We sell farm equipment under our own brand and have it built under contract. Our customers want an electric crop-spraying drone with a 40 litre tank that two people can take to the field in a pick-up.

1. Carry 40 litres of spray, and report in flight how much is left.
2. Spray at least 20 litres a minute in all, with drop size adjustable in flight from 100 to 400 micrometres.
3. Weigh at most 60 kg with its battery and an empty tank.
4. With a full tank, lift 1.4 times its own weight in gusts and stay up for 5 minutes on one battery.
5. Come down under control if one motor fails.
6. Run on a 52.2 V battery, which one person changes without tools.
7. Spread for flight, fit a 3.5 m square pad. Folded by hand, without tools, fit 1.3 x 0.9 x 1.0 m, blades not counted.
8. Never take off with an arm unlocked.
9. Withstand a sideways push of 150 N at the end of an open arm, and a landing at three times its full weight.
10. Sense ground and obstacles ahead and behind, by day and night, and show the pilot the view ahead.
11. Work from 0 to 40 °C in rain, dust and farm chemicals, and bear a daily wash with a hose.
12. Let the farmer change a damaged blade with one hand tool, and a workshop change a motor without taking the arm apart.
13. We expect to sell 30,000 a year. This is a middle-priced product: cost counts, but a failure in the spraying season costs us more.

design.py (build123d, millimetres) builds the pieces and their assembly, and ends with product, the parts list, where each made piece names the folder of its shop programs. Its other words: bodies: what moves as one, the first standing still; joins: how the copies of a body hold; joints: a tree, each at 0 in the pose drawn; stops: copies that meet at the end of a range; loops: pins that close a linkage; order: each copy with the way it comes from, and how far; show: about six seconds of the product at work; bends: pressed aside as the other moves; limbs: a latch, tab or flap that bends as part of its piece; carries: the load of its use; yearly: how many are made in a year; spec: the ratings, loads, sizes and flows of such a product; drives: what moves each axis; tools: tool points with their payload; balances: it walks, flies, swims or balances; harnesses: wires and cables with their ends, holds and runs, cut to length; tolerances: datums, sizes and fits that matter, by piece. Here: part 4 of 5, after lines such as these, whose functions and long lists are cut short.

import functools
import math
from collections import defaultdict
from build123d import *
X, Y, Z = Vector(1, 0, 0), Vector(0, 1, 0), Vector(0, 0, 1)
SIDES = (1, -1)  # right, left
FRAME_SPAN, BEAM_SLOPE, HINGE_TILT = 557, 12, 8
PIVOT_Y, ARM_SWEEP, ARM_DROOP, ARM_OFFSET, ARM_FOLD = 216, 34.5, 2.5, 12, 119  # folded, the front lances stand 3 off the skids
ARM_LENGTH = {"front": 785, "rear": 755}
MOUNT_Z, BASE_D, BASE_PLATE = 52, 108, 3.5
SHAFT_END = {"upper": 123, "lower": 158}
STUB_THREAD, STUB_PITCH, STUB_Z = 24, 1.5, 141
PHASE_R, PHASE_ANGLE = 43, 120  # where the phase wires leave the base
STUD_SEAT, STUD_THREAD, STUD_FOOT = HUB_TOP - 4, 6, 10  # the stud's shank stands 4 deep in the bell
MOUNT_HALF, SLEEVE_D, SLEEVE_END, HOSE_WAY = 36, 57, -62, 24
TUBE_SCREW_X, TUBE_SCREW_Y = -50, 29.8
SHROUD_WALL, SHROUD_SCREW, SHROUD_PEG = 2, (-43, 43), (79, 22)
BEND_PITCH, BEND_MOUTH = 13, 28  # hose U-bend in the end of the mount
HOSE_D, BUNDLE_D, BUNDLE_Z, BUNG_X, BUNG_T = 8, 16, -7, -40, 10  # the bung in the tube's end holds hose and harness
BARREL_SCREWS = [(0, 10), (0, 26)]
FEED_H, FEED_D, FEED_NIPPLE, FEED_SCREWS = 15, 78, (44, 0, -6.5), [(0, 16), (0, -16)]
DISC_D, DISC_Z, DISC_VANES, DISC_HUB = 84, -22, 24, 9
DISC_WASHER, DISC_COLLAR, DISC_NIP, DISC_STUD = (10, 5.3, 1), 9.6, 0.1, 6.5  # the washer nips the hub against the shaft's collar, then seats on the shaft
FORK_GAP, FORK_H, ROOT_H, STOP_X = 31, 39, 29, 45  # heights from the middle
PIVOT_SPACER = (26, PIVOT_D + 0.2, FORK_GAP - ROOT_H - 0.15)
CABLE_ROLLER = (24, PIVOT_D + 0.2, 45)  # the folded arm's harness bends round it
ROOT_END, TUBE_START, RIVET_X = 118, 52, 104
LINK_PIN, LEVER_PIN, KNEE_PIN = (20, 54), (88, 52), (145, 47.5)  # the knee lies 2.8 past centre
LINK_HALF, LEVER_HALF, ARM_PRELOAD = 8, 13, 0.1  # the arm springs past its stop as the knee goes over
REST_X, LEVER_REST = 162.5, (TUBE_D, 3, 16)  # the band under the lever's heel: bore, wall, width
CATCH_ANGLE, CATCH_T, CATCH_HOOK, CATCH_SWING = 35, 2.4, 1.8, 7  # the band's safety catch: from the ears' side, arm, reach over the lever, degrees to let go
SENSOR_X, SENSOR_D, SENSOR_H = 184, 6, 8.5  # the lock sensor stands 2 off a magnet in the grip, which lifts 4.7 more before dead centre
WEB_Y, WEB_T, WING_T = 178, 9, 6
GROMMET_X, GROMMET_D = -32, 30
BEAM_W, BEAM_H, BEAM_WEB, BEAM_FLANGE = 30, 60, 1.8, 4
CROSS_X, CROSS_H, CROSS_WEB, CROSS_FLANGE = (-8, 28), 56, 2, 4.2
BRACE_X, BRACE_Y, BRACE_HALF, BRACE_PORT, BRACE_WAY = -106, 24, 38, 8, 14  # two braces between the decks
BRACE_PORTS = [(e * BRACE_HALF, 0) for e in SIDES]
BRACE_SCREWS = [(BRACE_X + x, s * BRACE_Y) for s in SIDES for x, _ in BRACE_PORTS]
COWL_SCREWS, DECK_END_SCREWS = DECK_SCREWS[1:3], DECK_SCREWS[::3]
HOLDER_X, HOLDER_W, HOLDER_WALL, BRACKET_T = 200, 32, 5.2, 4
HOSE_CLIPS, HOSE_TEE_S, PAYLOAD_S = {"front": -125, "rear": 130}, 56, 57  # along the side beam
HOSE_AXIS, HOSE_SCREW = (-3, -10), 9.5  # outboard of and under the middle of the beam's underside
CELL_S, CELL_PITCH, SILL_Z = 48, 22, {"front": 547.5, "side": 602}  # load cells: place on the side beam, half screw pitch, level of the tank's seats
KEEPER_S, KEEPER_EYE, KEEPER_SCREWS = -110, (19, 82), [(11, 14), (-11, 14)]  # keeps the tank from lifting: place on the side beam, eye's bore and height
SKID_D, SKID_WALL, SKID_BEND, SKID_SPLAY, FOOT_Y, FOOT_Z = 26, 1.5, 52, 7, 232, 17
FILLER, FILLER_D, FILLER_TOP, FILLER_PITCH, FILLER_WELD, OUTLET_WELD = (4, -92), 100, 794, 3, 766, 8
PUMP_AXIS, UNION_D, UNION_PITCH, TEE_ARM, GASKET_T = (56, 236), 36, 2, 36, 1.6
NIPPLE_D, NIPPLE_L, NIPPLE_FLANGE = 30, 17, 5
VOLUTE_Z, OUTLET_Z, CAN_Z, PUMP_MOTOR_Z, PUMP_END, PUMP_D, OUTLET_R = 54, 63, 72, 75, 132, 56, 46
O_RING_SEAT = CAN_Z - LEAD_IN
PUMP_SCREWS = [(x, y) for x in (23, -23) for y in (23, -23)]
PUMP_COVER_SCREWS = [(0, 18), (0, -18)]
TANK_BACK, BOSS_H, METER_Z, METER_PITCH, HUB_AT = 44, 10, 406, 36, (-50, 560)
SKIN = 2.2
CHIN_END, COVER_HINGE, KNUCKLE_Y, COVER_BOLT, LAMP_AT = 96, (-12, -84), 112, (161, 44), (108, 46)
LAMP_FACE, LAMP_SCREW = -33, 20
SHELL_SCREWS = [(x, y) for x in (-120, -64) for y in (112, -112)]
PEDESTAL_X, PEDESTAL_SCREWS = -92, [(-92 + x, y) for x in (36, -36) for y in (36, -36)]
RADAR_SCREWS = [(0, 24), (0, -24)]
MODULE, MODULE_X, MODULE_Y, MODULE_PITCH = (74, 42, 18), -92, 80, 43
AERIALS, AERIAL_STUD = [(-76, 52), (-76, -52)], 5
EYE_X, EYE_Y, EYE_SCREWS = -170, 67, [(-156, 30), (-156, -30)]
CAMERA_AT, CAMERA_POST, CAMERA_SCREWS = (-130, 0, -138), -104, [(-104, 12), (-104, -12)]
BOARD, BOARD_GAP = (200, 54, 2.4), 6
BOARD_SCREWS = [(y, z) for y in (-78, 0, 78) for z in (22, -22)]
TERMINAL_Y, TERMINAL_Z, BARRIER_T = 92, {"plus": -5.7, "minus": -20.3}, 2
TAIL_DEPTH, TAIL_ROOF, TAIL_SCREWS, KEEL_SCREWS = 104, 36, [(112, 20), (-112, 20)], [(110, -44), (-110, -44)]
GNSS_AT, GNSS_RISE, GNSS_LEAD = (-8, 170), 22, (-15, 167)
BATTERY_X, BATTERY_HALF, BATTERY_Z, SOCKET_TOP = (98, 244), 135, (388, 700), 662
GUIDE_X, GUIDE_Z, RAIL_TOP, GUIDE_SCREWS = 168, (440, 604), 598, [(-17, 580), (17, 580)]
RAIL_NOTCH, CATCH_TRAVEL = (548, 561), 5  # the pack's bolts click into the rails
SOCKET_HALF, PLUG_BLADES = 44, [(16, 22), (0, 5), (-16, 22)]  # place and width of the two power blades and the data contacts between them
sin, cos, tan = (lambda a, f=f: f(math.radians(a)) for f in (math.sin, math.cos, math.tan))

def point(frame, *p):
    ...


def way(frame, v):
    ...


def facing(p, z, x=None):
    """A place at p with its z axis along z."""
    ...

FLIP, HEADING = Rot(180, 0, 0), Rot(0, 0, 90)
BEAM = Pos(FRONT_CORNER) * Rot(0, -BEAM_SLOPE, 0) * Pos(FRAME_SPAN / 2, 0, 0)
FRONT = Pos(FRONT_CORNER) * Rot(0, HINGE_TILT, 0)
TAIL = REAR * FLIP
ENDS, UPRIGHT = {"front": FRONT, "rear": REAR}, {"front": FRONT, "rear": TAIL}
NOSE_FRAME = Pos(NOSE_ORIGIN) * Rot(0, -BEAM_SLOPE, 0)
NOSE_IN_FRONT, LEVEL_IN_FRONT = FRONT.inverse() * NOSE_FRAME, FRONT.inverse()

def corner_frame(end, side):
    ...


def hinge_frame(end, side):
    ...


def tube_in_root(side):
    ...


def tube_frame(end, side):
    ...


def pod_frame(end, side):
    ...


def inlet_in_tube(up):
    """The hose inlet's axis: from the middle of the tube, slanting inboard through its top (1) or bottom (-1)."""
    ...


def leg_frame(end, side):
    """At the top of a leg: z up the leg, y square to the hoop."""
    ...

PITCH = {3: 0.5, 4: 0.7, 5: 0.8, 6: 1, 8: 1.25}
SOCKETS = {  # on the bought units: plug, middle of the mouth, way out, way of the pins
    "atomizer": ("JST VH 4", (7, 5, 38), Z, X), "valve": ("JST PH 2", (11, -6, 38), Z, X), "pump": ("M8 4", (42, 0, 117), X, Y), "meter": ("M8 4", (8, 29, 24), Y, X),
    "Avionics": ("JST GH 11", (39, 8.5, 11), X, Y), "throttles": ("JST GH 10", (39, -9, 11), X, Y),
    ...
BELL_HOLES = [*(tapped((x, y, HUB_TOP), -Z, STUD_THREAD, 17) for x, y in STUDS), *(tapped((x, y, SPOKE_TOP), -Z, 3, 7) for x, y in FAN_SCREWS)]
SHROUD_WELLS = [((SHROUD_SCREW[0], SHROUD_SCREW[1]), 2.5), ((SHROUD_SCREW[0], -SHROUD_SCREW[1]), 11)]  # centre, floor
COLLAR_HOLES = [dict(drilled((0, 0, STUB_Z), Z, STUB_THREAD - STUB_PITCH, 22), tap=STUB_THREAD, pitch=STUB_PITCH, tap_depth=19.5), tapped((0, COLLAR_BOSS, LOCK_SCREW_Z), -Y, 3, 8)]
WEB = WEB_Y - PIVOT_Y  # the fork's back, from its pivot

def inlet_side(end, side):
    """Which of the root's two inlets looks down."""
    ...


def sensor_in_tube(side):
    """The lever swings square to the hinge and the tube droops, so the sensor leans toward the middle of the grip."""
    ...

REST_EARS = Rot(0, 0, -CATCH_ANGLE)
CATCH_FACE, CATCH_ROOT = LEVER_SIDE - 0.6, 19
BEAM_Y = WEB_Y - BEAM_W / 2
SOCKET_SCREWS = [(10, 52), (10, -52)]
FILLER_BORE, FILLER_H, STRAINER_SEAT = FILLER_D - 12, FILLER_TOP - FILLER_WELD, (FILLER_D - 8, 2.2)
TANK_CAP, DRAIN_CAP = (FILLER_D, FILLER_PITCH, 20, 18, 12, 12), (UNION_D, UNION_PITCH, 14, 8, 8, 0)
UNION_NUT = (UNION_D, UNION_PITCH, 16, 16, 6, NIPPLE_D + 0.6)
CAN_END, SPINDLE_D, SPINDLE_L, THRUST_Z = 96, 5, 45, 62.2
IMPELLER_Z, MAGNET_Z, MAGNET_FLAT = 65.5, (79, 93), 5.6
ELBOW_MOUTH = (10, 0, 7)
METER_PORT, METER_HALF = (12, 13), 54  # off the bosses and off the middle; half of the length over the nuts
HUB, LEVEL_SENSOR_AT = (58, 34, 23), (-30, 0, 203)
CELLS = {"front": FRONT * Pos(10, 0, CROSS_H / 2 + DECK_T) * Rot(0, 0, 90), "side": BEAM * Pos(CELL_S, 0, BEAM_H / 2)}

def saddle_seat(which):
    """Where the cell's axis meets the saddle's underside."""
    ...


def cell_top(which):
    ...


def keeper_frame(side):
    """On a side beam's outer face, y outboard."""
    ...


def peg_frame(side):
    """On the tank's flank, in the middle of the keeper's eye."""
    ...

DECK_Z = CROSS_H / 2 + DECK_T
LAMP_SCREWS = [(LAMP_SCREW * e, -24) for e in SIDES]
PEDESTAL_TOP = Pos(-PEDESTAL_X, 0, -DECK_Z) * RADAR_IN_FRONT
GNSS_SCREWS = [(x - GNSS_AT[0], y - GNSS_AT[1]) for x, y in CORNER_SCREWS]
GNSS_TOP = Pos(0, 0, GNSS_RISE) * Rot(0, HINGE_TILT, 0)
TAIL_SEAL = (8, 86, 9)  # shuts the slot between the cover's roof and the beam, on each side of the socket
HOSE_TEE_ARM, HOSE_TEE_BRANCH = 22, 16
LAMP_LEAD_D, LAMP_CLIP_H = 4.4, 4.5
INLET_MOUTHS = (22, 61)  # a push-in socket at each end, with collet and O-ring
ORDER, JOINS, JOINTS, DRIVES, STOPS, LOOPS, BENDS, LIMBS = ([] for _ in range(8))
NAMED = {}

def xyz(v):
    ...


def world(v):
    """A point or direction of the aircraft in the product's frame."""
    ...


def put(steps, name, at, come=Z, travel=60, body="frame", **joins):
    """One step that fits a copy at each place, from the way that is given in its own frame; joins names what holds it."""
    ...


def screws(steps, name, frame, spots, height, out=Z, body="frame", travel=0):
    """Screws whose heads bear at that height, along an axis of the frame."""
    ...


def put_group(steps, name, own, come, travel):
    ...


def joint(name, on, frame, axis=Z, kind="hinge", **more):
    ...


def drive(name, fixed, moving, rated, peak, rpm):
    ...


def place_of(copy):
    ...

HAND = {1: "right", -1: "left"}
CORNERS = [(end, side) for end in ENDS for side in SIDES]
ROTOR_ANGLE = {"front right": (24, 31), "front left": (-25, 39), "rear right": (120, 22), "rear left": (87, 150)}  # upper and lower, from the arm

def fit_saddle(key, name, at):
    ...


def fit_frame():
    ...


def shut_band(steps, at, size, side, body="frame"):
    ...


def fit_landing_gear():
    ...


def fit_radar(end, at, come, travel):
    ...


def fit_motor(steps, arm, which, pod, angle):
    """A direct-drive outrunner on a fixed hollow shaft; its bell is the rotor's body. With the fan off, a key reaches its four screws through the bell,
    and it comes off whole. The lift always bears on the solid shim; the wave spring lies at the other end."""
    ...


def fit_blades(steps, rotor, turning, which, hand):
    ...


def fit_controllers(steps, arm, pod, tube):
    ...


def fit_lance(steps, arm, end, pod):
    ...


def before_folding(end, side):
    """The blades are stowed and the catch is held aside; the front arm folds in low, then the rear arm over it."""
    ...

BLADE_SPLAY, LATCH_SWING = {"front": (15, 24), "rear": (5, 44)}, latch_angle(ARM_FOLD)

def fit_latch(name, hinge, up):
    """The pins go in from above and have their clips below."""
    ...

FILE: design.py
def fit_arm(end, side):
    name = f"{end} {HAND[side]}"
    arm, hinge, along, pod = f"{name} arm", hinge_frame(end, side), tube_frame(end, side), pod_frame(end, side)
    steps = []
    NAMED[arm, "tube"] = tube = put(steps, f"Arm tube {name}", along, body=arm)
    NAMED[arm, "root"] = root = put(steps, f"Arm root {HAND[side]}", hinge, way(tube_in_root(side), -X), 80, arm, glue=tube)
    for s in SIDES:
        put(steps, "Blind rivet", along * facing((RIVET_X, s * SLEEVE_D / 2, 0), Y * s), Z, 12, arm, press=[root, tube])  # set from outside, with a bulb in the tube
    NAMED[arm, "inlet"] = put(steps, "Hose inlet", along * inlet_in_tube(inlet_side(end, side)), Z, 30, arm, glue=root)
    put(steps, "Blanking plug", along * inlet_in_tube(-inlet_side(end, side)), Z, 14, arm, press=root)
    band = along * facing((REST_X, 0, 0), X * -side, Y)
    rest = put(steps, "Lever rest", band, Z * -side, ARM_LENGTH[end] - REST_X + 10, arm, clamp=tube)
    shut_band(steps, band * REST_EARS, LEVER_REST, 1, arm)
    LIMBS.append({"name": f"{name} catch", "of": rest, "box": [[CATCH_ROOT + 3, -30, -7], [55, -17.8, 7]], "at": world(point(band, CATCH_ROOT, CATCH_FACE - CATCH_T / 2, 0)),
                  "axis": world(way(band, -Z)), "range": [0, CATCH_SWING]})
    NAMED[arm, "sensor"] = put(steps, "Lock sensor", along * sensor_in_tube(side), Z, 16, arm, glue=tube)
    NAMED[arm, "bung"] = put(steps, "Tube bung", pod * facing((BUNG_X, 0, 0), X, Y), Z, 35, arm, press=tube)
    NAMED[arm, "mount"] = mount = put(steps, "Motor mount", pod, X, 60, arm, glue=tube)
    for s in SIDES:
        screws(steps, "Button screw M5x8", pod, [(TUBE_SCREW_X, 0)], s * TUBE_SCREW_Y, Y * s, arm)
    rotors = [fit_motor(steps, arm, which, pod, angle) for which, angle in zip(SHAFT_END, ROTOR_ANGLE[name])]
    fit_controllers(steps, arm, pod, tube)
    own = []
    plug = put(own, "Mount plug", pod * facing((MOUNT_HALF, 0, 0), X, Y), body=arm, press=mount)
    NAMED[arm, "bend"] = put(own, "Hose bend", pod, X, 22, arm, press=plug)
    put_group(steps, f"{arm} plug", own, way(pod, X), 20)
    for half in (pod, pod * FLIP):
        put(steps, "Shroud half", half, Y, 80, arm)
    for half in (pod, pod * FLIP):
        screws(steps, "Tapping screw 2.9x13", half, [SHROUD_SCREW], SHROUD_WELLS[0][1], Y, arm, 65)
    upper_hand = side if end == "front" else -side
    for (rotor, turning), which, hand in zip(rotors, SHAFT_END, (upper_hand, -upper_hand)):
        fit_blades(steps, rotor, turning, which, hand)
    fit_lance(steps, arm, end, pod)
    put_group(ORDER, arm, steps, way(hinge, X), 80)

    fork, upright = NAMED[end, side, "fork"], hinge * (Pos() if way(hinge, Z).Z > 0 else FLIP)
    put(ORDER, "Pivot spacer", [hinge * Pos(0, 0, z) for z in (ROOT_H, -ROOT_H - PIVOT_SPACER[2])], -Y, 50)
    put(ORDER, "Cable roller", hinge * Pos(0, 0, -CABLE_ROLLER[2] / 2), -Y, 50)
    put(ORDER, "Pivot sleeve", upright * Pos(0, 0, FORK_H), Z, 85)
    screws(ORDER, "Pivot washer", upright, [(0, 0)], -FORK_H, -Z, travel=10)
    screws(ORDER, "Button screw M6x12", upright, [(0, 0)], -FORK_H - 1.6, -Z)
    lever = fit_latch(name, hinge, -inlet_side(end, side))
    NAMED[end, side, "grommet"] = put(ORDER, "Grommet", corner_frame(end, side) * facing((GROMMET_X, WEB, 0), Y), -Z, 12, snap=fork)
    joint(arm, "frame", hinge, -Z, range=[-ARM_PRELOAD, ARM_FOLD], holds_by=[lever, rest], after=before_folding(end, side))
    joint(f"{name} latch", arm, hinge * Pos(*LEVER_PIN), range=[0, LATCH_SWING], holds_by=[lever, rest], after=before_folding(end, side))
    joint(f"{name} link", "frame", hinge * Pos(*LINK_PIN), -Z)
    LOOPS.append({"between": [f"{name} link", f"{name} latch"], "at": world(point(hinge, *KNEE_PIN, 0)), "axis": world(way(hinge, Z))})
    STOPS.extend([{"joint": arm, "at": 0, "between": [root, fork]}, {"joint": f"{name} latch", "at": 0, "between": [lever, rest]},
                  {"joint": f"{name} latch", "at": LATCH_SWING, "between": [tube, NAMED[end, side, "holder"]]}])
    BENDS.extend([bumper, tube] for bumper in NAMED[end, side, "bumpers"])


BOARD_AT = facing((CROSS_X[0] - BOARD_GAP, 0, 0), -X, -Y)


def fit_board(name, end):
    """The board is finished on the bench: barriers bonded on, and at the tail the battery socket soldered in on the wave."""
    own, at = [], UPRIGHT[end] * BOARD_AT
    put(ORDER, "Board spacer", [UPRIGHT[end] * facing((CROSS_X[0], y, z), -X) for y, z in BOARD_SCREWS], Z, 10)
    NAMED[end, "board"] = board = put(own, name, at)
    for s in SIDES:
        between = (sum(TERMINAL_Z.values()) + s * BARRIER_T) / 2
        put(own, "Terminal barrier", at * facing((s * BOARD[0] / 2, between, 0), Y * -s, X * s), X, 20, glue=board)
    if end == "rear":
        NAMED["socket"] = put(own, "Battery socket", TAIL, -X, 10, solder=board)
    put_group(ORDER, f"{end} board", own, way(at, Z), 50)
    screws(ORDER, "Button screw M3x12", UPRIGHT[end], BOARD_SCREWS, CROSS_X[0] - BOARD_GAP - BOARD[2], -X)


COVER_SWING = 111


def fit_nose():
    fit_board("Distribution board", "front")
    own, braces = [], []
    NAMED["lower deck"] = put(own, "Nose deck", FRONT * Pos(0, 0, -DECK_Z))
    for side in SIDES:
        braces.append(put(own, "Deck brace", FRONT * Pos(BRACE_X, side * BRACE_Y), Z, 20))
        screws(own, "Button screw M4x10", place_of(braces[-1]), BRACE_PORTS, -DECK_Z, -Z)
    put_group(ORDER, "lower deck", own, way(FRONT, -Z), 80)
    screws(ORDER, "Button screw M4x8", FRONT, DECK_END_SCREWS, -DECK_Z, -Z)
    fit_module("Spray module", FRONT * Pos(MODULE_X, MODULE_Y, -DECK_Z) * FLIP)
    chin = put(ORDER, "Chin", FRONT, -Z, 90)
    screws(ORDER, "Button screw M4x8", FRONT, SHELL_SCREWS, -DECK_Z - 2.5, -Z, travel=75)
    camera = FRONT * Pos(CAMERA_AT) * Rot(0, -HINGE_TILT, 0)
    NAMED["gimbal"] = put(ORDER, "Gimbal", FRONT, -Z, 75)
    drive("camera", NAMED["gimbal"], put(ORDER, "Pilot camera", camera, None, body="camera"), 0.05, 0.1, 10)
    joint("camera", "frame", camera, -Y, range=[0, 90])
    screws(ORDER, "Button screw M4x8", FRONT, CAMERA_SCREWS, -CROSS_H / 2, travel=110)
    for brace in braces:
        put(ORDER, "Small grommet", place_of(brace) * facing((0, -BEAM_WEB / 2, 0), Y), Z, 8, snap=brace)
    NAMED["aerials"] = put(ORDER, "Radio aerial", [FRONT * Pos(x, y, -DECK_Z) for x, y in AERIALS], -Z, 80)
    NAMED["upper deck"] = put(ORDER, "Nose deck", FRONT * Pos(0, 0, DECK_Z) * FLIP, -Z, 20)
    screws(ORDER, "Button screw M4x8", FRONT, DECK_END_SCREWS, DECK_Z)
    screws(ORDER, "Button screw M4x10", FRONT, BRACE_SCREWS, DECK_Z)
    cell = CELLS["front"]
    NAMED[0, "cell"] = put(ORDER, "Front load cell", cell, Z, 20)
    screws(ORDER, "Button screw M4x12", cell, [(CELL_PITCH, 0), (-CELL_PITCH, 0)], 4)
    for name, side in (("Avionics module", 1), ("Radio module", -1)):
        fit_module(name, FRONT * Pos(MODULE_X, side * MODULE_Y, DECK_Z))
    NAMED["binocular"] = put(ORDER, "Upper binocular", FRONT, Z, 20)
    screws(ORDER, "Button screw M4x8", FRONT, EYE_SCREWS, DECK_Z + 2)
    pedestal, start = FRONT * Pos(PEDESTAL_X, 0, DECK_Z), len(ORDER)
    put(ORDER, "Radar pedestal", pedestal)
    fit_radar("front", pedestal * PEDESTAL_TOP, Z, 20)
    screws(ORDER, "Button screw M4x8", pedestal * PEDESTAL_TOP, RADAR_SCREWS, -2.5, -Z)
    own, ORDER[start:] = [{"put": ORDER[start]["put"]}, *ORDER[start + 1:]], []
    put_group(ORDER, "front radar", own, way(FRONT, Z), 40)
    for spots, out in ((PEDESTAL_SCREWS[:2], X * 50), (PEDESTAL_SCREWS[2:], X * -50)):  # they go in under the radar
        names = screws([{}], "Button screw M4x8", FRONT, spots, DECK_Z + 3)
        ORDER.append({"put": names, "path": [world(way(FRONT, move)) for move in (Z * 24, out, Z * 60)]})
    for name, face in (("Upper cowl", FRONT), ("Lower cowl", FRONT * FLIP)):
        put(ORDER, name, face * Pos(0, 0, DECK_Z), Z, 30)
        screws(ORDER, "Button screw M4x10", face, COWL_SCREWS, DECK_Z + 2)
    fit_saddle(0, "Front saddle", Pos(saddle_seat("front")) * Rot(0, 0, 90))
    hood = put(ORDER, "Hood", FRONT, way(LEVEL_IN_FRONT, Z), 260)
    screws(ORDER, "Button screw M4x8", FRONT, SHELL_SCREWS, DECK_Z + 2.5, travel=90)
    bolts = [(s * COVER_BOLT[0], COVER_BOLT[1]) for s in SIDES]
    put(ORDER, "Insert M4", [NOSE_FRAME * facing((0, y, z), -X) for y, z in bolts], Z, 10, press=hood)  # knurled and set hot
    for side in SIDES:
        put(ORDER, "Cable boot", boot_frame(side), Z, 20, glue=chin)
    NAMED["chin clip"] = put(ORDER, "Cable clip", NOSE_FRAME * facing((26, -34, -79), (0.2, 0, 1), (1, 0, -0.2)), -X, 60, glue=chin)
    own = []
    NAMED["cover"] = cover = put(own, "Front cover", NOSE_FRAME, body="cover")
    NAMED["cover clip"] = put(own, "Cable clip", NOSE_FRAME * facing((-39 + 1.15 * SKIN, 0, -25), (21, 0, 1), (-1, 0, 21)), Z, 40, "cover", glue=cover)
    for side in SIDES:
        lamp = NOSE_FRAME * Pos(LAMP_FACE, side * LAMP_AT[0], LAMP_AT[1])
        NAMED[side, "lamp"] = put(own, "Lamp", lamp, X, 40, "cover")
        put(own, "Lamp lens", [lamp * facing((3, 13 * s, 0), -X) for s in SIDES], None, body="cover")
        screws(own, "Tapping screw 2.9x9.5", lamp, LAMP_SCREWS, 12, X, "cover", 35)
    put_group(ORDER, "front cover", own, way(NOSE_FRAME, -X), 50)
    for side in SIDES:
        put(ORDER, "Cover pin", NOSE_FRAME * facing((COVER_HINGE[0], side * (KNUCKLE_Y - 13), COVER_HINGE[1]), Y * side), Z, 30, press=chin)
    for side, spot in zip(SIDES, bolts):
        name = f"{HAND[side]} cover bolt"
        joint(name, "frame", place_of(screws(ORDER, "Button screw M4x8", NOSE_FRAME, [spot], -3, -X, name)[0]), kind="screw", pitch=PITCH[4], range=[0, 4680], comes_out=True)
    joint("cover", "frame", NOSE_FRAME * Pos(COVER_HINGE[0], 0, COVER_HINGE[1]), -Y, range=[0, COVER_SWING], holds_by="hand", after={f"{hand} cover bolt": 4680 for hand in HAND.values()})
    STOPS.extend([{"joint": "cover", "at": 0, "between": [cover, hood]}, {"joint": "cover", "at": COVER_SWING, "between": [cover, chin]}])


def boot_frame(side):
    """On the chin's cheek, which flares aft and leans in toward the keel."""
    out = Vector(-0.14, side, -0.21).normalized()
    aft = (X - out * out.X).normalized()
    return NOSE_FRAME * facing((54, side * 163.4, -23), out, aft.cross(out))


def fit_module(name, at):
    NAMED[name] = put(ORDER, name, at, Z, 20)
    screws(ORDER, "Button screw M4x8", at, [(MODULE_PITCH, 0), (-MODULE_PITCH, 0)], 2)


def fit_tail():
    fit_board("Power board", "rear")
    screws(ORDER, "Button screw M4x8", TAIL, SOCKET_SCREWS, CROSS_H / 2 + 4)
    for side in SIDES:
        foot, own = TAIL * Pos(GNSS_AT[0], -side * GNSS_AT[1], FORK_H), []
        put(own, "Antenna foot", foot)
        NAMED[side, "gnss"] = put(own, "Satellite antenna", foot * GNSS_TOP, Z, 20)
        screws(own, "Thin nut M12", foot * GNSS_TOP, [(0, 0)], -SKIN, -Z, travel=25)
        put_group(ORDER, f"antenna {side}", own, way(TAIL, Z), 20)
        screws(ORDER, "Button screw M5x10", foot, GNSS_SCREWS, 3)
    put(ORDER, "Tail wall", TAIL, -Z, 10)
    screws(ORDER, "Button screw M4x8", TAIL, SOCKET_SCREWS, -CROSS_H / 2 - 2.7, -Z)
    seals = [TAIL * Pos(CROSS_X[0] + TAIL_SEAL[0] / 2 - 2, s * (SOCKET_HALF + TAIL_SEAL[1] / 2), CROSS_H / 2) for s in SIDES]  # the cover's rim sinks 2 into them
    put(ORDER, "Tail seal", seals, Z, 15, glue="Rear cross beam-1")
    put(ORDER, "Tail cover", TAIL, -X, 110)
    screws(ORDER, "Button screw M3x8", TAIL, TAIL_SCREWS, CROSS_X[0] - 2.5, -X, travel=115)
    screws(ORDER, "Tapping screw 2.9x9.5", TAIL, KEEL_SCREWS, CROSS_X[0] - 2.5, -X, travel=115)


TEE_AT = Pos(PUMP_AXIS[0], 0, PUMP_AXIS[1])
METER_AT, PAYLOAD_HUB = Pos(TANK_BACK + BOSS_H, 0, METER_Z), facing((TANK_BACK + BOSS_H, *HUB_AT), X, Y)


def pump_frame(side):
    return TEE_AT * facing((0, 0, 0), Y * side, Z)


def elbow_frame(side):
    return pump_frame(side) * facing((OUTLET_R, 0, OUTLET_Z), X, -Z)


def fit_union(steps, nipple, arm, socket):
    """On one arm of the tee. The nut goes on before the nipple is welded in, and is then captive."""
    own, face = [], arm * Pos(0, 0, TEE_ARM + GASKET_T)
    copy = put(own, nipple, face, weld=socket)
    put(own, "Union nut", face * Pos(0, 0, NIPPLE_FLANGE), Z, 30)
    put_group(steps, f"union on {copy}", own, way(arm, -Z), 10)
    put(steps, "Union gasket", arm * Pos(0, 0, TEE_ARM - 0.2), -Z, 20)


def fit_pump(steps, side):
    name, at, own = f"{HAND[side]} pump", pump_frame(side), []
    can = put(own, "Pump can", at)
    put(own, "Pump spindle", at * Pos(0, 0, CAN_END + 7 - SPINDLE_L), -Z, 40, glue=can)
    wheel = []
    impeller = put(wheel, "Impeller", at, body=name)
    put(wheel, "Impeller bush", at, -Z, 45, name, glue=impeller)  # epoxy
    put(wheel, "Impeller magnet", at, Z, 20, name, glue=impeller)
    put_group(own, f"{name} impeller", wheel, way(at, -Z), 40)
    put(own, "Thrust washer", at * Pos(0, 0, THRUST_Z), -Z, 12)
    put(own, "Pump O-ring", at * Pos(0, 0, O_RING_SEAT - 1.1), -Z, 20)
    body = put(own, "Pump body", at, -Z, 20)
    NAMED[side, "pump"] = put(own, "Pump motor", at, Z, 35)
    drive(name, NAMED[side, "pump"], put(own, "Pump rotor", at, None, body=name), 0.12, 0.3, 9000)  # 12 litres a minute at 1.8 bar
    screws(own, "Screw M3x20", at, PUMP_SCREWS, OUTLET_Z, -Z)
    put(own, "Pump cover", at * Pos(0, 0, PUMP_END), Z, 10)
    screws(own, "Button screw M3x8", at, PUMP_COVER_SCREWS, PUMP_END + 2, travel=26)
    fit_union(own, "Pump nipple", at, body)
    put_group(steps, name, own, way(at, Z), 20)
    NAMED[side, "elbow"] = put(steps, "Hose elbow", elbow_frame(side), Z, 14, press=body)  # its collet bites the outlet and its O-ring seals on it
    joint(name, "frame", at * Pos(0, 0, MAGNET_Z[0]))


def fit_tank():
    steps = []
    tank = put(steps, "Tank", Pos(), rests=[NAMED[k, "saddle"] for k in (1, -1, 0)])
    for name, at, come in (("Flow meter", METER_AT, X), ("Payload hub", PAYLOAD_HUB, Z)):
        spots = [(at.position.Y + s * METER_PITCH, at.position.Z) for s in SIDES]
        put(steps, "Weld boss", [facing((TANK_BACK, y, z), X) for y, z in spots], Z, 10, weld=tank)
        NAMED[name] = put(steps, name, at, come, 20)
        screws(steps, "Tapping screw 2.9x9.5", Pos(), spots, TANK_BACK + BOSS_H + 2, X)
    NAMED["level"] = put(steps, "Level sensor", Pos(LEVEL_SENSOR_AT), -Z, 10, weld=tank)
    put(steps, "Filler neck", Pos(*FILLER, FILLER_WELD), Z, 10, weld=tank)
    for side in SIDES:
        put(steps, "Tank peg", peg_frame(side), Z, 10, weld=tank)
    fit_union(steps, "Outlet nipple", TEE_AT * facing((0, 0, 0), -X, Z), tank)
    put(steps, "Outlet tee", TEE_AT, X, 20)
    drain = TEE_AT * facing((0, 0, 0), X, Z)
    put(steps, "Union gasket", drain * Pos(0, 0, TEE_ARM - 0.2), Z, 10)
    put(steps, "Drain cap", drain * Pos(0, 0, TEE_ARM + GASKET_T), Z, 20)
    for side in SIDES:
        fit_pump(steps, side)
    put_group(ORDER, "tank", steps, Z, 450)
    for side in SIDES:
        put(ORDER, "Tank keeper", keeper_frame(side), Y, 30)
        screws(ORDER, "Button screw M4x12", keeper_frame(side), KEEPER_SCREWS, BRACKET_T, Y)
    filler = Pos(*FILLER, FILLER_TOP)
    put(ORDER, "Strainer", filler * Pos(0, 0, -STRAINER_SEAT[1]), Z, 80, rests="Filler neck-1")
    own, seat = [], filler * Pos(0, 0, GASKET_T)
    cap = put(own, "Tank cap", seat, body="tank cap")
    put(own, "Cap gasket", seat * Pos(0, 0, -2), -Z, 25, "tank cap", press=cap)
    put(own, "Vent valve", seat, Z, 10, "tank cap", snap=cap)
    put_group(ORDER, "cap", own, Z, 25)
    joint("tank cap", "frame", filler, kind="screw", pitch=FILLER_PITCH, range=[0, 2160], comes_out=True)


def fit_battery():
    """The rails' tips push the pack's bolts back, and they spring into the notches; pinching their two tabs frees it."""
    own, aside, names = [], {}, [f"{HAND[side]} battery catch" for side in SIDES]
    battery = put(own, "Battery", Pos(), body="battery")
    for side, name in zip(SIDES, names):
        catch = put(own, f"Battery catch {HAND[side]}", Pos(), None, body=name)
        aside[catch] = world(Y * (-side * CATCH_TRAVEL))
        joint(name, "battery", Pos(GUIDE_X, side * 70, BATTERY_Z[1] - 11), Y * -side, "slide", range=[0, CATCH_TRAVEL], holds_by=[catch, battery])
        STOPS.extend({"joint": name, "at": at, "between": [catch, battery]} for at in (0, CATCH_TRAVEL))
    put_group(ORDER, "pack", own, Z, 330)
    ORDER[-1]["aside"] = aside
    joint("battery", "frame", Pos(GUIDE_X, 0, GUIDE_Z[1]), kind="slide", range=[0, 330], comes_out=True, holds_by="hand", after=dict.fromkeys(names, CATCH_TRAVEL))
    STOPS.append({"joint": "battery", "at": 0, "between": [battery, NAMED[1, "guide"]]})


fit_frame()
fit_landing_gear()
for corner in CORNERS:
    fit_arm(*corner)
fit_nose()
fit_tail()
fit_tank()
fit_battery()


# ================================================================ wiring and hoses
PORT = {side: {use: f"J{tens}{k}" for k, use in enumerate(("upper", "lower", "bus", "lance", "plus", "minus", "beam", "sensor"), 1)} for tens, side in enumerate(SIDES, 1)}
THROTTLE = {(end, side, which): f"PWM_{end[0]}{HAND[side][0]}{which[0]}".upper() for end, side in CORNERS for which in SHAFT_END}
PINOUT = {
    **{name: f"V_{net} GND CANH CANL" for name, net in (("front radar", "RADAR_F"), ("rear radar", "RADAR_R"), ("right antenna", "GNSS_R"), ("left antenna", "GNSS_L"))},
    "link": "V_TAIL GND CANH CANL SPRAY_H SPRAY_L " + " ".join(net for (end, *_), net in THROTTLE.items() if end == "rear"),
    "payload": "V_PAYLOAD GND SPRAY_H SPRAY_L", "payload sensor": "V_HUB GND SPRAY_H SPRAY_L", "lamps": "V_LAMP LAMP_RETURN V_LAMP LAMP_RETURN",
    "radio": "+12V_RADIO GND RADIO_P RADIO_N", "binocular": "V_EYE GND EYE_P EYE_N", "gimbal": "V_CAMERA GND CAMERA_P CAMERA_N",
    **{f"{which} cell": f"E_P E_N {which.upper()}_P {which.upper()}_N" for which in ("front", "right", "left")},
    "avionics": "+12V_FLIGHT GND CANH CANL LAMP CAMERA_P CAMERA_N EYE_P EYE_N RADIO_P RADIO_N", "throttles": "V_STANDBY GND " + " ".join(THROTTLE.values()),
    "spray": "V_SPRAY GND +12V GND CANH CANL SPRAY_H SPRAY_L E_P E_N FRONT_P FRONT_N RIGHT_P RIGHT_N LEFT_P LEFT_N",
}
COLOURS = "red black yellow green white blue orange violet grey brown pink".split()
HARNESSES = []


def led(frame, *points):
    return [world(point(frame, *p)) for p in points]


def end_on(copy, by, at, out, row=None, **more):
    """An end on a bought unit, given in the unit's own frame."""
    frame = place_of(copy)
    return {"on": copy, "by": by, "at": world(point(frame, *at)), "out": world(way(frame, out)), **({"row": world(way(frame, row))} if row else {}), **more}


def port(end, ref, **more):
    return {"board": NAMED[end, "board"], "ref": ref, "keyed": "by length and label", **more}


def hold(frame, at, along, **how):
    return {"at": world(point(frame, *at)), "along": world(way(frame, Vector(along).normalized())), **how}


def held_by(copy, at, along):
    return hold(place_of(copy), at, along, by=copy)


def cable(kind, d, start, end, nets, amps, first=1, last=1):
    """Its first two cores carry the current; first and last are the pins of core 1."""
    cores = [[net, str(first + k), str(last + k), COLOURS[k], amps if k < 2 else 0.05] for k, net in enumerate(nets.split())]
    return {"kind": kind, "d": d, "from": start, "to": end, "cores": cores}


def wires(size, start, end, nets, amps, first=1, loaded=2, thin=None):
    return [[net, f"{start}.{first + k}", f"{end}.{1 + k}", f"{size if k < loaded else thin or size} {COLOURS[k % len(COLOURS)]}", amps if k < loaded else 0.05] for k, net in enumerate(nets.split())]


def harness(name, after, ends, runs, holds=None, **leads):
    HARNESSES.append({"name": name, "after": after, "ends": ends, "holds": holds or {}, "runs": runs, **leads})

def hose(name, after, start, end, between, holds=None, d=HOSE_D):
    harness(name, after, {"in": start, "out": end}, [["in", *between, "out"]], holds, cables=[{"kind": f"white PU hose {d}x{round(d * 2 / 3)}", "d": d, "from": "in", "to": "out"}])


def across_of(end, side):
    """The sign of y, in that cross beam's upright frame, on that side of the aircraft."""
    return side if end == "front" else -side


def on_beam(end, side, *points):
    return led(UPRIGHT[end], *((x, across_of(end, side) * y, z) for x, y, z in points))


def wire_arm(end, side):
    """The slack that folding takes lies in the tube, between grommet and bung."""
    name, refs, s = f"{end} {HAND[side]}", PORT[side], across_of(end, side)
    arm, pod, tube, late = f"{name} arm", pod_frame(end, side), tube_frame(end, side), {"after": NAMED[end, "board"]}
    front, motor, valve, bend, bung = end == "front", NAMED[arm, "atomizer"], NAMED[arm, "valve"], NAMED[arm, "bend"], NAMED[arm, "bung"]
    ends = {"bus": port(end, refs["bus"], **late), "lance": port(end, refs["lance"], **late), "atomizer": end_on(motor, *SOCKETS["atomizer"])}
    holds = {"fan": hold(UPRIGHT[end], (-52, s * 112, 0), (0.55, s, 0)), "grommet": held_by(NAMED[end, side, "grommet"], (0, 0, WEB_T / 2), Z) | {"after": NAMED[end, side, "grommet"]},
             "bung": held_by(bung, (0, BUNDLE_Z, BUNG_T / 2), Z)}
    in_lance = [(-25, 4, -210), (-55, 5, -215)] if front else [(-11, 5, -217), (-28, 5, -237), (-54, 5, -286)]
    runs = [["bus", 125, *on_beam(end, side, (-62, 42, 6), (-74, 75, 2)), "fan"], ["lance", 130, *on_beam(end, side, (-64, 42, -5), (-78, 75, -2)), "fan"],
            {"via": ["fan", 75, "grommet", ARM_LENGTH[end] + 42, *led(tube, *((x, 0, -12 * inlet_side(end, side)) for x in (90, 130)), (300, 14, 0), (480, 12, 0)), "bung"], "cover": "braid"},
            ["bung", 313 if front else 368, *led(pod, (-4, 4, -22), (1, 5, -55), (1, 5, -110), (-2, 5, -181), *in_lance), "atomizer"]]
    leads, cables = [], [cable("2x1+2x0.34 flex cable", 6.1, "lance", "atomizer", f"V_LANCE_{HAND[side][0].upper()} GND SPRAY_H SPRAY_L", 6.9)]
    for k, (which, at) in enumerate(zip(SHAFT_END, (pod, pod * FLIP))):
        board, out = NAMED[arm, which, "board"], world(way(pod, X))
        ends |= {which: port(end, refs[which], fitted_in_place=True, **late), f"{which} controller": {"board": board, "ref": "J1", "by": "solder", "out": world(way(at, (cos(28), -sin(28), 0)))}}
        runs += [[which, 71, *on_beam(end, side, (-67, 80, 7 - 14 * k)), "fan"],
                 ["bung", 175, *led(at, (4, 10, -4), (17, 30, -3), (0, 49, -6), (-40, 42, -12)), f"{which} controller"]]
        leads += wires("AWG10 silicone", which, f"{which} controller", "VBAT GND", 30)
        cables.append(cable("4x0.08 twisted pair flex cable", 2.8, "bus", f"{which} controller", f"CANH CANL {THROTTLE[end, side, which]}>PWM GND>PWM_RETURN", 0.05, 1 + 4 * k, 3))
        turned = Rot(0, 0, PHASE_ANGLE)
        stator = end_on(NAMED[arm, which, "stator"], "bullet", point(turned, PHASE_R, 0, MOUNT_Z - 2), -Z, way(turned, -Y), pitch=6.5, mm2=6, amps=60)
        harness(f"{name} {which} phases", NAMED[arm, which, "stator"], {"bridge": {"board": board, "ref": "J2", "by": "solder", "out": out}, "motor": stator},
                [["bridge", 78, *led(at, (-38, 41, 16)), "motor"]], wires=wires("AWG10 silicone", "bridge", "motor", "U V W", 34, loaded=3))
    down = inlet_side(end, side)
    ends["lock"] = end_on(NAMED[arm, "sensor"], "lead", (SENSOR_D / 2, 0, -4.5), X)
    runs.append(["lock", ARM_LENGTH[end] - 220, *led(tube, (270, 13, 14 * down), (480, 2, 17 * down)), "bung"])
    cables.append(cable("3x0.08 cable", 2.6, "lock", "upper controller", "V_LOCK GND LOCK", 0.01, 1, 7))
    harness(arm, NAMED[arm, "mount"], ends, runs, holds, wires=leads, cables=cables)

    to_driver = [(-24, -6, -215), (-55, -6, -219)] if front else [(-22, -6, -246), (-42, -6, -261), (-57, -6, -301)]
    harness(f"{name} valve", valve, {"coil": end_on(valve, "lead", (-7, -4, 16), Z), "driver": end_on(motor, *SOCKETS["valve"])},
            [{"via": ["coil", 90 if front else 120, *led(pod, *to_driver), "driver"], "cover": "twisted"}], wires=wires("AWG28 silicone", "driver", "coil", "VALVE_P VALVE_N", 0.1))

    inlet, clip, toward = NAMED[arm, "inlet"], NAMED[end, side, "clip"], X * -s
    under_pivot = [(110, 164, -8), (55, 188, -50), (0, 216, -63)] if front else [(60, 174, -68), (0, 216, -64)]
    hose(f"{name} hinge hose", NAMED[end, side, "grommet"], end_on(NAMED[side, "tee"], "fitting", toward * HOSE_TEE_ARM + (0, *HOSE_AXIS), toward), end_on(inlet, "fitting", (0, 0, INLET_MOUTHS[1]), Z),
         [*((161, "clip", 275) if front else (52, "clip", 235)), *on_beam(end, side, *under_pivot)], {"clip": held_by(clip, (0, *HOSE_AXIS), X)})
    hose(f"{name} arm hose", NAMED[arm, "root"], end_on(inlet, "fitting", (0, 0, INLET_MOUTHS[0]), -Z), end_on(bend, "fitting", (BEND_MOUTH, 0, BEND_PITCH), -X, after=f"@{arm} plug"),
         [ARM_LENGTH[end] - 102, *led(tube, (160, -4, 0), (320, -15, 0), (500, -13, 0)), "bung", 63], {"bung": held_by(bung, (0, BEND_PITCH, BUNG_T / 2), Z) | {"after": bung}})
    hose(f"{name} shaft hose", NAMED[arm, "lower", "stator"], end_on(bend, "fitting", (BEND_MOUTH, 0, -BEND_PITCH), -X), end_on(valve, "fitting", (0, 0, 24), Z),
         [216 if front else 256, *led(pod, (5, -3, -23), (-2, -4, -55), (-1, -4, -110), (0, -3, -160))])


def in_beam(side, y, z, *places):
    return led(BEAM, *((s, side * (BEAM_Y + y), z) for s in places))


def wire_beam(side):
    """The feed from tail to nose, and a load cell's lead, inside one side beam."""
    refs, ends, holds, runs, cables = PORT[side], {}, {}, [], []
    for end in ENDS:
        s = across_of(end, side)
        holds[end] = hold(UPRIGHT[end], (-12, s * 135, -7), (0.7, 0.7 * s, 0))
        for pole in TERMINAL_Z:  # the lugs lie parallel, one on each side of the barrier
            ends[f"{end} {pole}"] = port(end, refs[pole], by="ring M5", out=world(way(UPRIGHT[end], Y * s)), after=NAMED[end, "board"])
        if side > 0:
            ends[f"{end} link"] = port(end, refs["beam"], after=NAMED[end, "board"])
        runs += [[f"{end} {use}", length, end] for use, length in (("plus", 30), ("minus", 33.5 if (end, side) == ("front", 1) else 31), ("link", 42)) if f"{end} {use}" in ends]
    runs.append({"via": ["front", 597, *on_beam("front", side, (24, 159.5, -7)), *in_beam(side, -2.5, -14, -190, -62, 0, 68), *in_beam(side, -1, -16, 165), *on_beam("rear", side, (24, 159.5, -7)), "rear"], "cover": "braid"})
    if side > 0:
        cables.append(cable("10x0.14 twisted pair cable", 5.4, "front link", "rear link", PINOUT["link"], 1.3))
    harness(f"{HAND[side]} feed", NAMED["front", "board"], ends, runs, holds, cables=cables,
            wires=[[net, f"rear {pole}.1", f"front {pole}.1", f"10 mm2 silicone {colour}", 70] for net, pole, colour in (("VBAT", "plus", "red"), ("GND", "minus", "black"))])
    harness(f"{HAND[side]} load cell", NAMED["front", "board"], {"cell": end_on(NAMED[side, "cell"], "lead", (0, 0, 0), -Z), "board": port("front", refs["sensor"])},
            [["cell", 395, *in_beam(side, -4, 16, 20, -100, -190), *on_beam("front", side, (24, 157, 10), (-8, 126, 11)), "board"]],
            cables=[cable("4x0.08 cable", 2.8, "board", "cell", PINOUT[f"{HAND[side]} cell"], 0.02)])


def wire_nose():
    top = NAMED["binocular"]
    units = [("avionics", "J1", end_on(NAMED["Avionics module"], *SOCKETS["Avionics"]), top, 0.85, [56, (-32, 80, 42), (-21, 67, 42)]),
             ("throttles", "J9", end_on(NAMED["Avionics module"], *SOCKETS["throttles"]), top, 0.85, [56, (-32, 62, 42), (-21, 49, 42)]),
             ("radio", "J4", end_on(NAMED["Radio module"], *SOCKETS["Radio"]), top, 0.5, [45, (-28, -74, 43)]),
             ("binocular", "J3", end_on(top, *SOCKETS["binocular"]), top, 0.2, [155, (-100, -51, 34), (-50, -51, 38), (-28, -50, 43)]),
             ("front cell", "J2", end_on(NAMED[0, "cell"], "lead", (0, 9.5, 7), Y), top, 0.02, [50, (-13, 5, 40), (-18, 19, 43)]),
             ("gimbal", "J6", end_on(NAMED["gimbal"], *SOCKETS["gimbal"]), NAMED["gimbal"], 0.5, [85, (-50, -16, -47), (-27, -21, -44)]),
             ("front radar", "J8", end_on(NAMED["front radar"], *SOCKETS["front radar"]), top, 1, [152, (-96, 0, 70), (-78, 0, 29), (-55, 0, 8)]),
             ("spray", "J5", end_on(NAMED["Spray module"], *SOCKETS["Spray"]), NAMED["Spray module"], 4.2, [65, (-27, 79, -49), (-21, 66, -56)])]
    for name, ref, unit, after, amps, (length, *points) in units:
        nets = PINOUT[name]
        leads = wires("AWG20 silicone", "board", "unit", nets, amps, loaded=4, thin="AWG28 silicone") if name == "spray" else wires("AWG28 silicone", "board", "unit", nets, amps)
        harness(name, after, {"unit": unit, "board": port("front", ref)}, [{"via": ["unit", length, *led(FRONT, *points), "board"], "cover": "twisted"}], wires=leads)
    for side, aerial, x in zip(SIDES, NAMED["aerials"], (-104, -88)):
        name = f"{HAND[side]} aerial"
        inside = [(BRACE_X, -BRACE_Y, 0), (BRACE_X, BRACE_Y, 0), (-94, 46, -1)] if side > 0 else [(-90, -68, 2)]
        points = [(x, -138, 28), (x - 4, -112, 10), *inside]
        harness(name, top, {"radio": end_on(NAMED["Radio module"], *SOCKETS[name], fitted_in_place=True), "aerial": end_on(aerial, "lead", (0, 0, AERIAL_STUD), Z)},
                [["radio", 272 if side > 0 else 150, *led(FRONT, *points), "aerial"]], cables=[{"kind": "coax", "d": 1.8, "from": "radio", "to": "aerial"}])
    ends = {"board": port("front", "J7", after=NAMED["Spray module"])} | {HAND[side]: end_on(NAMED[side, "lamp"], *SOCKETS["lamp"]) for side in SIDES}
    holds = {name: held_by(NAMED[f"{name} clip"], (0, 0, LAMP_CLIP_H), X) for name in ("chin", "cover")}
    runs = [{"via": ["board", 125, *led(FRONT, (-28, -36, -46), (-70, -34, -62)), "chin", 122, *led(NOSE_FRAME, (0, -28, -68), (-24, -8, -54)), "cover"], "cover": "sleeve"},
            *({"via": ["cover", 145, *led(NOSE_FRAME, (-29, side * 25, 4), (-20, side * 75, 3), (-17, side * 102, 10)), HAND[side]], "cover": "sleeve"} for side in SIDES)]
    harness("lamps", NAMED["chin clip"], ends, runs, holds, wires=[w for k, side in enumerate(SIDES) for w in wires("AWG24 silicone", "board", HAND[side], "V_LAMP LAMP_RETURN", 0.4, 1 + 2 * k)])


def wire_tail():
    for side in SIDES:
        harness(f"{HAND[side]} satellite antenna", NAMED[side, "gnss"], {"antenna": end_on(NAMED[side, "gnss"], "lead", (0, 0, -10), -Z), "board": port("rear", PORT[side]["sensor"])},
                [{"via": ["antenna", 150, *on_beam("rear", side, (*GNSS_LEAD, 33), (-20, 150, 16), (-29, 114, 13), (-39, 80, 19)), "board"], "cover": "sleeve"}],
                cables=[cable("4x0.08 twisted pair cable", 2.8, "board", "antenna", PINOUT[f"{HAND[side]} antenna"], 0.1)])
    leg, radar = leg_frame("rear", -1), NAMED["rear radar"]
    inner = math.copysign(SKID_D / 2 + 2.1, way(leg, Y).Y)
    ties = {f"tie {k}": hold(leg, (0, inner, z), Z, tie=NAMED[-1, "skid"]) for k, z in enumerate((-270, -210, -150), 1)}
    run = ["radar", 190, *led(place_of(radar), (14, -8, -76), (60, -26, -88), (112, -40, -86)), "tie 1", 61, "tie 2", 61, "tie 3", 230, *on_beam("rear", -1, (-12, 72, -80)), "board"]
    harness("rear radar", NAMED["socket"], {"radar": end_on(radar, *SOCKETS["rear radar"]), "board": port("rear", "J2")}, [run], ties,
            cables=[cable("4x0.14 cable", 3.9, "board", "radar", PINOUT["rear radar"], 1)])


def wire_tank():
    hub, meter, tank, wall = NAMED["Payload hub"], NAMED["Flow meter"], "Tank-1", TANK_BACK + 2.6
    taped = lambda y, z: {"tape": hold(Pos(), (wall, y, z), Z, by="tape", on=tank)}
    under, beside = (lambda x: end_on(hub, "lead", (x, -HUB[1] / 2, 5), -Y)), (lambda y: end_on(hub, "lead", (HUB[0] / 2, y, 8), X))
    units = [("right pump", beside(12), end_on(NAMED[1, "pump"], *SOCKETS["pump"]), taped(100, 470), [195, (56, 50, 566), (50, 92, 525)], [170]),
             ("left pump", under(-20), end_on(NAMED[-1, "pump"], *SOCKETS["pump"]), taped(-100, 440), [115, (50, -78, 505)], [140]),
             ("flow meter", beside(-12), end_on(meter, *SOCKETS["meter"]), taped(86, 470), [165, (55, 36, 545), (50, 76, 515)], [59]),
             ("level sensor", under(4), end_on(NAMED["level"], "lead", (0, -16.5, -4), -Y), taped(-56, 340), [215, (50, -50, 490), (48, -56, 400)], [220, (47, -80, 295), (25, -84, 262), (-15, -62, 212)])]
    for name, start, end, holds, (first, *upper), (second, *lower) in units:
        lead = cable("4x0.34 cable", 5.2, "hub", "unit", PINOUT["payload"], 2.9) if "pump" in name else cable("4x0.14 cable", 3.9, "hub", "unit", PINOUT["payload sensor"], 0.1)
        harness(name, NAMED[-1, "elbow"], {"hub": start, "unit": end}, [["hub", first, *led(Pos(), *upper), "tape", second, *led(Pos(), *lower), "unit"]], holds, cables=[lead])
    run = ["hub", 432, *in_beam(-1, -14, 0, PAYLOAD_S), *in_beam(-1, 6, 2, PAYLOAD_S - 28), *in_beam(-1, -2, 0, -100, -200), *on_beam("front", -1, (26, 162, 5), (-8, 138, 6)), "board"]
    harness("payload", NAMED["front", "board"], {"hub": end_on(hub, *SOCKETS["hub"], after="@tank"), "board": port("front", PORT[-1]["beam"], fitted_in_place=True, amps=8.5, mm2=0.75)}, [run],
            cables=[cable("2x0.75+2x0.25 flex cable", 5.6, "board", "hub", PINOUT["payload"], 6)])
    for side in SIDES:
        x, y = METER_PORT[0], side * METER_PORT[1]
        hose(f"{HAND[side]} pump hose", NAMED[-1, "elbow"], end_on(NAMED[side, "elbow"], "fitting", ELBOW_MOUTH, X), end_on(meter, "fitting", (x, y, -METER_HALF), -Z), [90], d=12)
        hose(f"{HAND[side]} main hose", "@tank", end_on(meter, "fitting", (x, y, METER_HALF), Z), end_on(NAMED[side, "tee"], "fitting", (0, -HOSE_TEE_BRANCH, HOSE_AXIS[1]), -Y), [170], d=12)


# Rails
#         Battery socket > power board > rear arms, and by two 10 mm2 pairs > distribution board > front arms. There is no wired stop: the radio link stops the motors.
#   +12V_FLIGHT and +12V_RADIO  1 A each, from two converters on the distribution board, each behind a 1 A fuse; they feed nothing but their module.
#   +12V  6.5 A from the converter in the spray module (3 A fuse). Every branch has its own fuse: front radar 1.5 A, binocular 0.5, gimbal 1, the flight
#         computer's standby input 1, and the tail 2, with rear radar 1.5 and satellite receivers 0.25 each behind it.
# Signals
#   Each rotor has a throttle line of its own (PWM with its return) from the flight computer. The flight bus (CAN) carries standby throttle and reports of
#   controllers, arm locks, battery, satellite receivers and radars. All wet units hang on a second CAN bus, of the spray module. Both run at 500 kbit/s,
#   which allows drops of 6 m and 39 m in all.
# Loads
#   Four atomizers with their valves: 6.9 A each, own drivers, 10 A fuses; supply and spray bus by the arm harness.
#   Two pumps (2.9 A each on a pack sagged to 48 V, own drivers, 4 A fuses in the hub), flow meter and level sensor: 6 A, 8 A fuse; payload cable in the left side beam.
#   Lamps: 0.8 A, 2 A fuse, switched on the distribution board. Load cells: bridge inputs of the spray module. Lock sensors: an input of each upper controller.
# All three boards are conformally coated, and their plugs are packed with silicone grease.
for end, side in CORNERS:
    wire_arm(end, side)
for side in SIDES:
    wire_beam(side)
wire_nose()
wire_tail()
wire_tank()


# ================================================================ the product
def thread(male, d, pitch, start, end):
    return {"male": male, "d": d, "pitch": pitch, "from": xyz(start), "to": xyz(end)}


def threads_of(holes):
    return [thread(False, h["tap"], h.get("pitch") or PITCH[h["tap"]], h["at"], h["at"] + h["along"] * h["tap_depth"]) for h in holes]


def sockets(m, spots, z0, z1):
    """The tapped holes of a bought unit."""
    return [thread(False, m, PITCH[m], (x, y, z0), (x, y, z1)) for x, y in spots]


def made(material, finish, **more):
    return {"material": material, "finish": finish, **more}


def bought(what, material, finish, grams, **more):
    return {"bought": what, "material": material, "finish": finish, "grams": grams, **more}


MADE = {
    "Motor base": made("aluminium A380", "black paint"),
    "Upper motor shaft": made("stainless steel 303", "stainless steel"),
    "Lower motor shaft": made("stainless steel 303", "stainless steel", threads=[thread(True, STUB_THREAD, STUB_PITCH, (0, 0, SHAFT_END["lower"]), (0, 0, STUB_Z + 3))]),
    "Bell cap": made("aluminium A380", "black paint", threads=threads_of(BELL_HOLES)),
    "Fan disc": made("PA6-GF30", "black plastic"),
    "Blade stud": made("bolt steel 23MnB4", "zinc steel", threads=[thread(True, STUD_THREAD, PITCH[STUD_THREAD], Z * (STUD_SEAT - STUD_FOOT), Z * (STUD_SEAT - PITCH[STUD_THREAD]))]),
    "Blade washer": made("acetal (POM)", "#d9cfa6 plastic"),
    "Blade clamp": made("aluminium A380", "black paint"),
    "Blade core CCW": made("PA6-GF30", "#d4d6d8 plastic"),
    "Blade core CW": made("PA6-GF30", "#d4d6d8 plastic"),
    "Blade CCW": made("PA6-GF30", "#d4d6d8 plastic"),
    "Blade CW": made("PA6-GF30", "#d4d6d8 plastic"),
    "Motor mount": made("aluminium A380", "aluminium"),
    "Mount plug": made("rubber EPDM", "black rubber"),
    "Tube bung": made("rubber EPDM", "black rubber"),
    "Shroud half": made("PA6", "#2b2c2f plastic"),
    "Controller case": made("aluminium A380", "black paint"),
    "Controller saddle": made("PA6-GF30", "black plastic"),
    "Controller board": made("FR4", "black plastic"),
    "Arm light": made("PC", "clear"),
    "Lance collar": made("PA6-GF30", "black plastic", threads=threads_of(COLLAR_HOLES)),
    "Front lance cap": made("PA6-GF30", "#2b2c2f plastic"),
    "Front lance back": made("PA6-GF30", "#2b2c2f plastic"),
    "Rear lance cap": made("PA6-GF30", "#2b2c2f plastic"),
    "Rear lance back": made("PA6-GF30", "#2b2c2f plastic"),
    "Feed cover": made("PP-GF30", "black plastic"),
    "Atomizer disc": made("PP-GF30", "black plastic"),
    "Hinge fork right": made("aluminium A356", "black paint"),
    "Hinge fork left": made("aluminium A356", "black paint"),
    "Arm root right": made("aluminium A356", "black paint"),
    "Arm root left": made("aluminium A356", "black paint"),
    "Pivot sleeve": made("bolt steel 23MnB4", "zinc steel"),
    "Pivot spacer": made("acetal (POM)", "black plastic"),
    "Latch link": made("aluminium A356", "black paint"),
    "Lever rest": made("PA6", "black plastic"),
    "Latch lever": made("aluminium A380", "black paint"),
    "Arm holder": made("PA6-GF30", "black plastic"),
    "Side beam right": made("aluminium 6061-T6", "black paint"),
    "Side beam left": made("aluminium 6061-T6", "black paint"),
    "Nut plate": made("aluminium 6061-T6", "aluminium"),
    "Front cross beam": made("aluminium 6061-T6", "black paint"),
    "Rear cross beam": made("aluminium 6061-T6", "black paint"),
    "Nose deck": made("aluminium 5052-H32", "black paint"),
    "Deck brace": made("aluminium 6061-T6", "black paint"),
    "Upper cowl": made("ASA", "#2b2c2f plastic"),
    "Lower cowl": made("ASA", "#2b2c2f plastic"),
    "Front saddle": made("aluminium 6061-T6", "black paint"),
    "Side saddle": made("aluminium 6061-T6", "black paint"),
    "Terminal barrier": made("PC V0", "black plastic"),
    "Skid": made("aluminium 6061-T6", "black paint"),
    "Leg socket front right": made("aluminium A380", "black paint"),
    "Leg socket front left": made("aluminium A380", "black paint"),
    "Leg socket rear right": made("aluminium A380", "black paint"),
    "Leg socket rear left": made("aluminium A380", "black paint"),
    "Front crossbar": made("aluminium 6061-T6", "black paint"),
    "Rear crossbar": made("aluminium 6061-T6", "black paint"),
    "Tee cap": made("PA6-GF30", "black plastic"),
    "Tee back": made("PA6-GF30", "black plastic"),
    "Foot": made("rubber EPDM", "black rubber"),
    "Radar hanger": made("PA6-GF30", "black plastic"),
    "Tank": made("HDPE", "#e6e6e2 plastic"),
    "Filler neck": made("HDPE", "#e6e6e2 plastic", threads=[thread(True, FILLER_D, FILLER_PITCH, Z * FILLER_H, (0, 0, 0))]),
    "Outlet nipple": made("HDPE", "#e6e6e2 plastic"),
    "Pump nipple": made("PP-GF30", "black plastic"),
    "Tank cap": made("PP", "#2b2c2f plastic", threads=[thread(False, FILLER_D, FILLER_PITCH, -Z * TANK_CAP[2], (0, 0, 0))]),
    "Cap gasket": made("rubber EPDM", "black rubber"),
    "Strainer": made("PP", "black plastic"),
    "Outlet tee": made("PP-GF30", "black plastic", threads=[thread(True, UNION_D, UNION_PITCH, v * TEE_ARM, v * (TEE_ARM - 15)) for v in (X, Y, -X, -Y)]),
    "Union nut": made("PP", "black plastic", threads=[thread(False, UNION_D, UNION_PITCH, -Z * UNION_NUT[2], (0, 0, 0))]),
    "Union gasket": made("rubber EPDM", "black rubber"),
    "Drain cap": made("PP", "black plastic", threads=[thread(False, UNION_D, UNION_PITCH, -Z * DRAIN_CAP[2], (0, 0, 0))]),
    "Pump body": made("PP-GF30", "black plastic"),
    "Pump can": made("PPS-GF40", "black plastic"),
    "Impeller": made("PPS-GF40", "black plastic"),
    "Pump cover": made("PA6-GF30", "black plastic"),
    "Weld boss": made("HDPE", "#e6e6e2 plastic"),
    "Tank peg": made("HDPE", "#e6e6e2 plastic"),
    "Tank keeper": made("aluminium 6061-T6", "black paint"),
    "Hood": made("ASA", "#17c257 plastic"),
    "Chin": made("ASA", "#17c257 plastic"),
    "Front cover": made("ASA", "#17c257 plastic"),
    "Cable boot": made("ASA", "#2b2c2f plastic"),
    "Radar pedestal": made("PA6-GF30", "#2b2c2f plastic"),
    "Tail cover": made("ASA", "#17c257 plastic"),
    "Tail wall": made("ASA", "#2b2c2f plastic"),
    "Antenna foot": made("ASA", "#17c257 plastic"),
    "Battery guide": made("PA6-GF30", "black plastic"),
    "Distribution board": made("FR4", "black plastic"),
    "Power board": made("FR4", "black plastic"),
}
PACK = "lithium battery 14S 52.2 V 30 Ah, 350 A and 550 A for 10 s, with plug, switch, fuse, protection board, thermistors, CAN and two sprung catches"
BOUGHT = {
    "Stator": bought("frameless outrunner motor 100 x 33, 48 rpm/V, 52 V 4000 W, with 4 mm gold bullet sockets", "electrical steel M270-35A", "copper", 760),
    "Magnet ring": bought("frameless outrunner motor 100 x 33, 48 rpm/V, 52 V 4000 W, with 4 mm gold bullet sockets", "mild steel S235", "#37383b paint", 380),
    "Wave spring": bought("split wave spring washer 25 x 29 x 0.5, three waves, free height 2.35, 80 N as fitted", "stainless spring steel 301", "stainless steel", 0.6),
    "Bearing shim": bought("shim ring 25 x 29 x 1, stainless", "stainless spring steel 301", "stainless steel", 1.2),
    "Blade spring": bought("disc spring DIN 2093 C20, 20 x 10.2 x 0.5, free height 1.15, stainless, 210 N as fitted", "stainless spring steel 301", "stainless steel", 0.9),
    "Gap pad": bought("insulating thermal pad 36 x 42 x 0.5, glass-reinforced, 3 W/mK, 4 kV, adhesive on both faces", "silicone", "grey rubber", 2),
    "Circlip": bought("circlip DIN 471 25 x 1.2", "stainless spring steel 301", "stainless steel", 2, flexible=True),
    "Arm tube front right": bought("carbon fibre tube 50 x 46, cut and drilled, front right", "carbon fibre", "#232427 plastic", 335),
    "Arm tube front left": bought("carbon fibre tube 50 x 46, cut and drilled, front left", "carbon fibre", "#232427 plastic", 335),
    "Arm tube rear right": bought("carbon fibre tube 50 x 46, cut and drilled, rear right", "carbon fibre", "#232427 plastic", 320),
    "Arm tube rear left": bought("carbon fibre tube 50 x 46, cut and drilled, rear left", "carbon fibre", "#232427 plastic", 320),
    "Blind rivet": bought("blind rivet 4 x 8, stainless", "stainless steel 304", "stainless steel", 1),
    "Hose inlet": bought("slim push-in bulkhead union 8", "PA6", "black plastic", 4),
    "Blanking plug": bought("blanking plug 11", "rubber EPDM", "black rubber", 1),
    "Hose bend": bought("hose U-bend 8", "PP", "#cfd3cf plastic", 9),
    "Grommet": bought("split grommet 30 x 16", "rubber EPDM", "black rubber", 5),
    "Small grommet": bought("split grommet 14 x 7", "rubber EPDM", "black rubber", 1),
    "Board grommet": bought("oval grommet 40 x 32", "rubber EPDM", "black rubber", 1),
    "Beam grommet": bought("oval grommet 24 x 32", "rubber EPDM", "black rubber", 1),
    "Hose clip": bought("hose clip 8, screwed", "PA6", "black plastic", 1),
    "Front lance hose": bought("silicone hose 10 x 7 x 90", "silicone", "white rubber", 4, flexible=True),
    "Rear lance hose": bought("silicone hose 10 x 7 x 124", "silicone", "white rubber", 6, flexible=True),
    "Spring clip": bought("double-wire spring hose clip 10", "stainless spring steel 301", "stainless steel", 1, flexible=True),
    "Hose tee": bought("reducing hose tee 8-12-8 with foot", "PP", "black plastic", 10),
    "Cable clip": bought("adhesive cable clip 4.5", "PA6", "black plastic", 0.5),
    "Level sensor": bought("ultrasonic through-wall level sensor in a weld-on housing, 12 V", "HDPE", "black plastic", 14),
    "Lock sensor": bought("potted push-in Hall switch 6, 25 mT, 3.3 V", "PA6", "black plastic", 3),
    "Solenoid valve": bought("solenoid valve 52 V 4 W, bore 5", "PP", "black plastic", 45),
    "Atomizer motor": bought("sealed brushless atomizer motor with driver, 52 V 360 W, 20,000 rpm", "aluminium 6061-T6", "black paint", 150, threads=sockets(3, FEED_SCREWS, 0, 7) + [thread(False, 3, PITCH[3], (0, 25 * s, z), (0, 17 * s, z)) for s in SIDES for _, z in BARREL_SCREWS]),
    "Atomizer rotor": bought("sealed brushless atomizer motor with driver, 52 V 360 W, 20,000 rpm", "stainless steel 304", "stainless steel", 65, threads=[thread(True, 5, PITCH[5], (0, 0, DISC_Z + DISC_NIP), (0, 0, DISC_Z - DISC_STUD))]),
    "Pump motor": bought("brushless pump motor with driver and magnetic coupling, 52 V 140 W", "aluminium 6061-T6", "black paint", 230, threads=sockets(3, PUMP_SCREWS, PUMP_MOTOR_Z, PUMP_MOTOR_Z + 10) + sockets(3, PUMP_COVER_SCREWS, PUMP_END, PUMP_END - 7)),
    "Pump rotor": bought("brushless pump motor with driver and magnetic coupling, 52 V 140 W", "mild steel S235", "steel", 110),
    "Impeller magnet": bought("brushless pump motor with driver and magnetic coupling, 52 V 140 W", "ferrite", "black plastic", 24),
    "Hose elbow": bought("push-in hose elbow 12", "PP", "black plastic", 9),
    "Flow meter": bought("two-channel electromagnetic flow meter, 12 V 1 W", "PP", "black plastic", 140),
    "Payload hub": bought("potted payload junction with 12 V converter and fused outlets, 52 V", "PA6", "black plastic", 55),
    "Load cell": bought("load cell 50 kg, tapped M4", "aluminium 6061-T6", "aluminium", 22, threads=[thread(False, 4, PITCH[4], *(point(cell_top("side"), 0, 0, z) for z in (0, -9)))]),
    "Front load cell": bought("tall load cell 50 kg, tapped M4", "aluminium 6061-T6", "aluminium", 30, threads=[thread(False, 4, PITCH[4], *(point(cell_top("front"), 0, 0, z) for z in (0, -9)))]),
    "Pump spindle": bought("ground alumina pump spindle 5 x 45", "alumina ceramic", "#efe9dc plastic", 3.4),
    "Thrust washer": bought("lapped alumina thrust washer 12 x 5.1 x 1", "alumina ceramic", "#efe9dc plastic", 0.4),
    "Impeller bush": bought("flanged carbon graphite bush 5 x 8 x 32, resin impregnated", "carbon graphite", "black plastic", 2),
    "Vent valve": bought("tank breather valve 12", "PP", "black plastic", 4),
    "Front radar base": bought("front phased array radar with scan motor, 12 V 12 W", "aluminium A380", "#45474b paint", 230, threads=sockets(4, RADAR_SCREWS, 0, 8)),
    "Front radar dome": bought("front phased array radar with scan motor, 12 V 12 W", "PC", "#8d9094 plastic", 110),
    "Front radar scanner": bought("front phased array radar with scan motor, 12 V 12 W", "aluminium 6061-T6", "aluminium", 140),
    "Rear radar base": bought("rear phased array radar with scan motor, 12 V 12 W", "aluminium A380", "#45474b paint", 230),
    "Rear radar dome": bought("rear phased array radar with scan motor, 12 V 12 W", "PC", "#45474b plastic", 110),
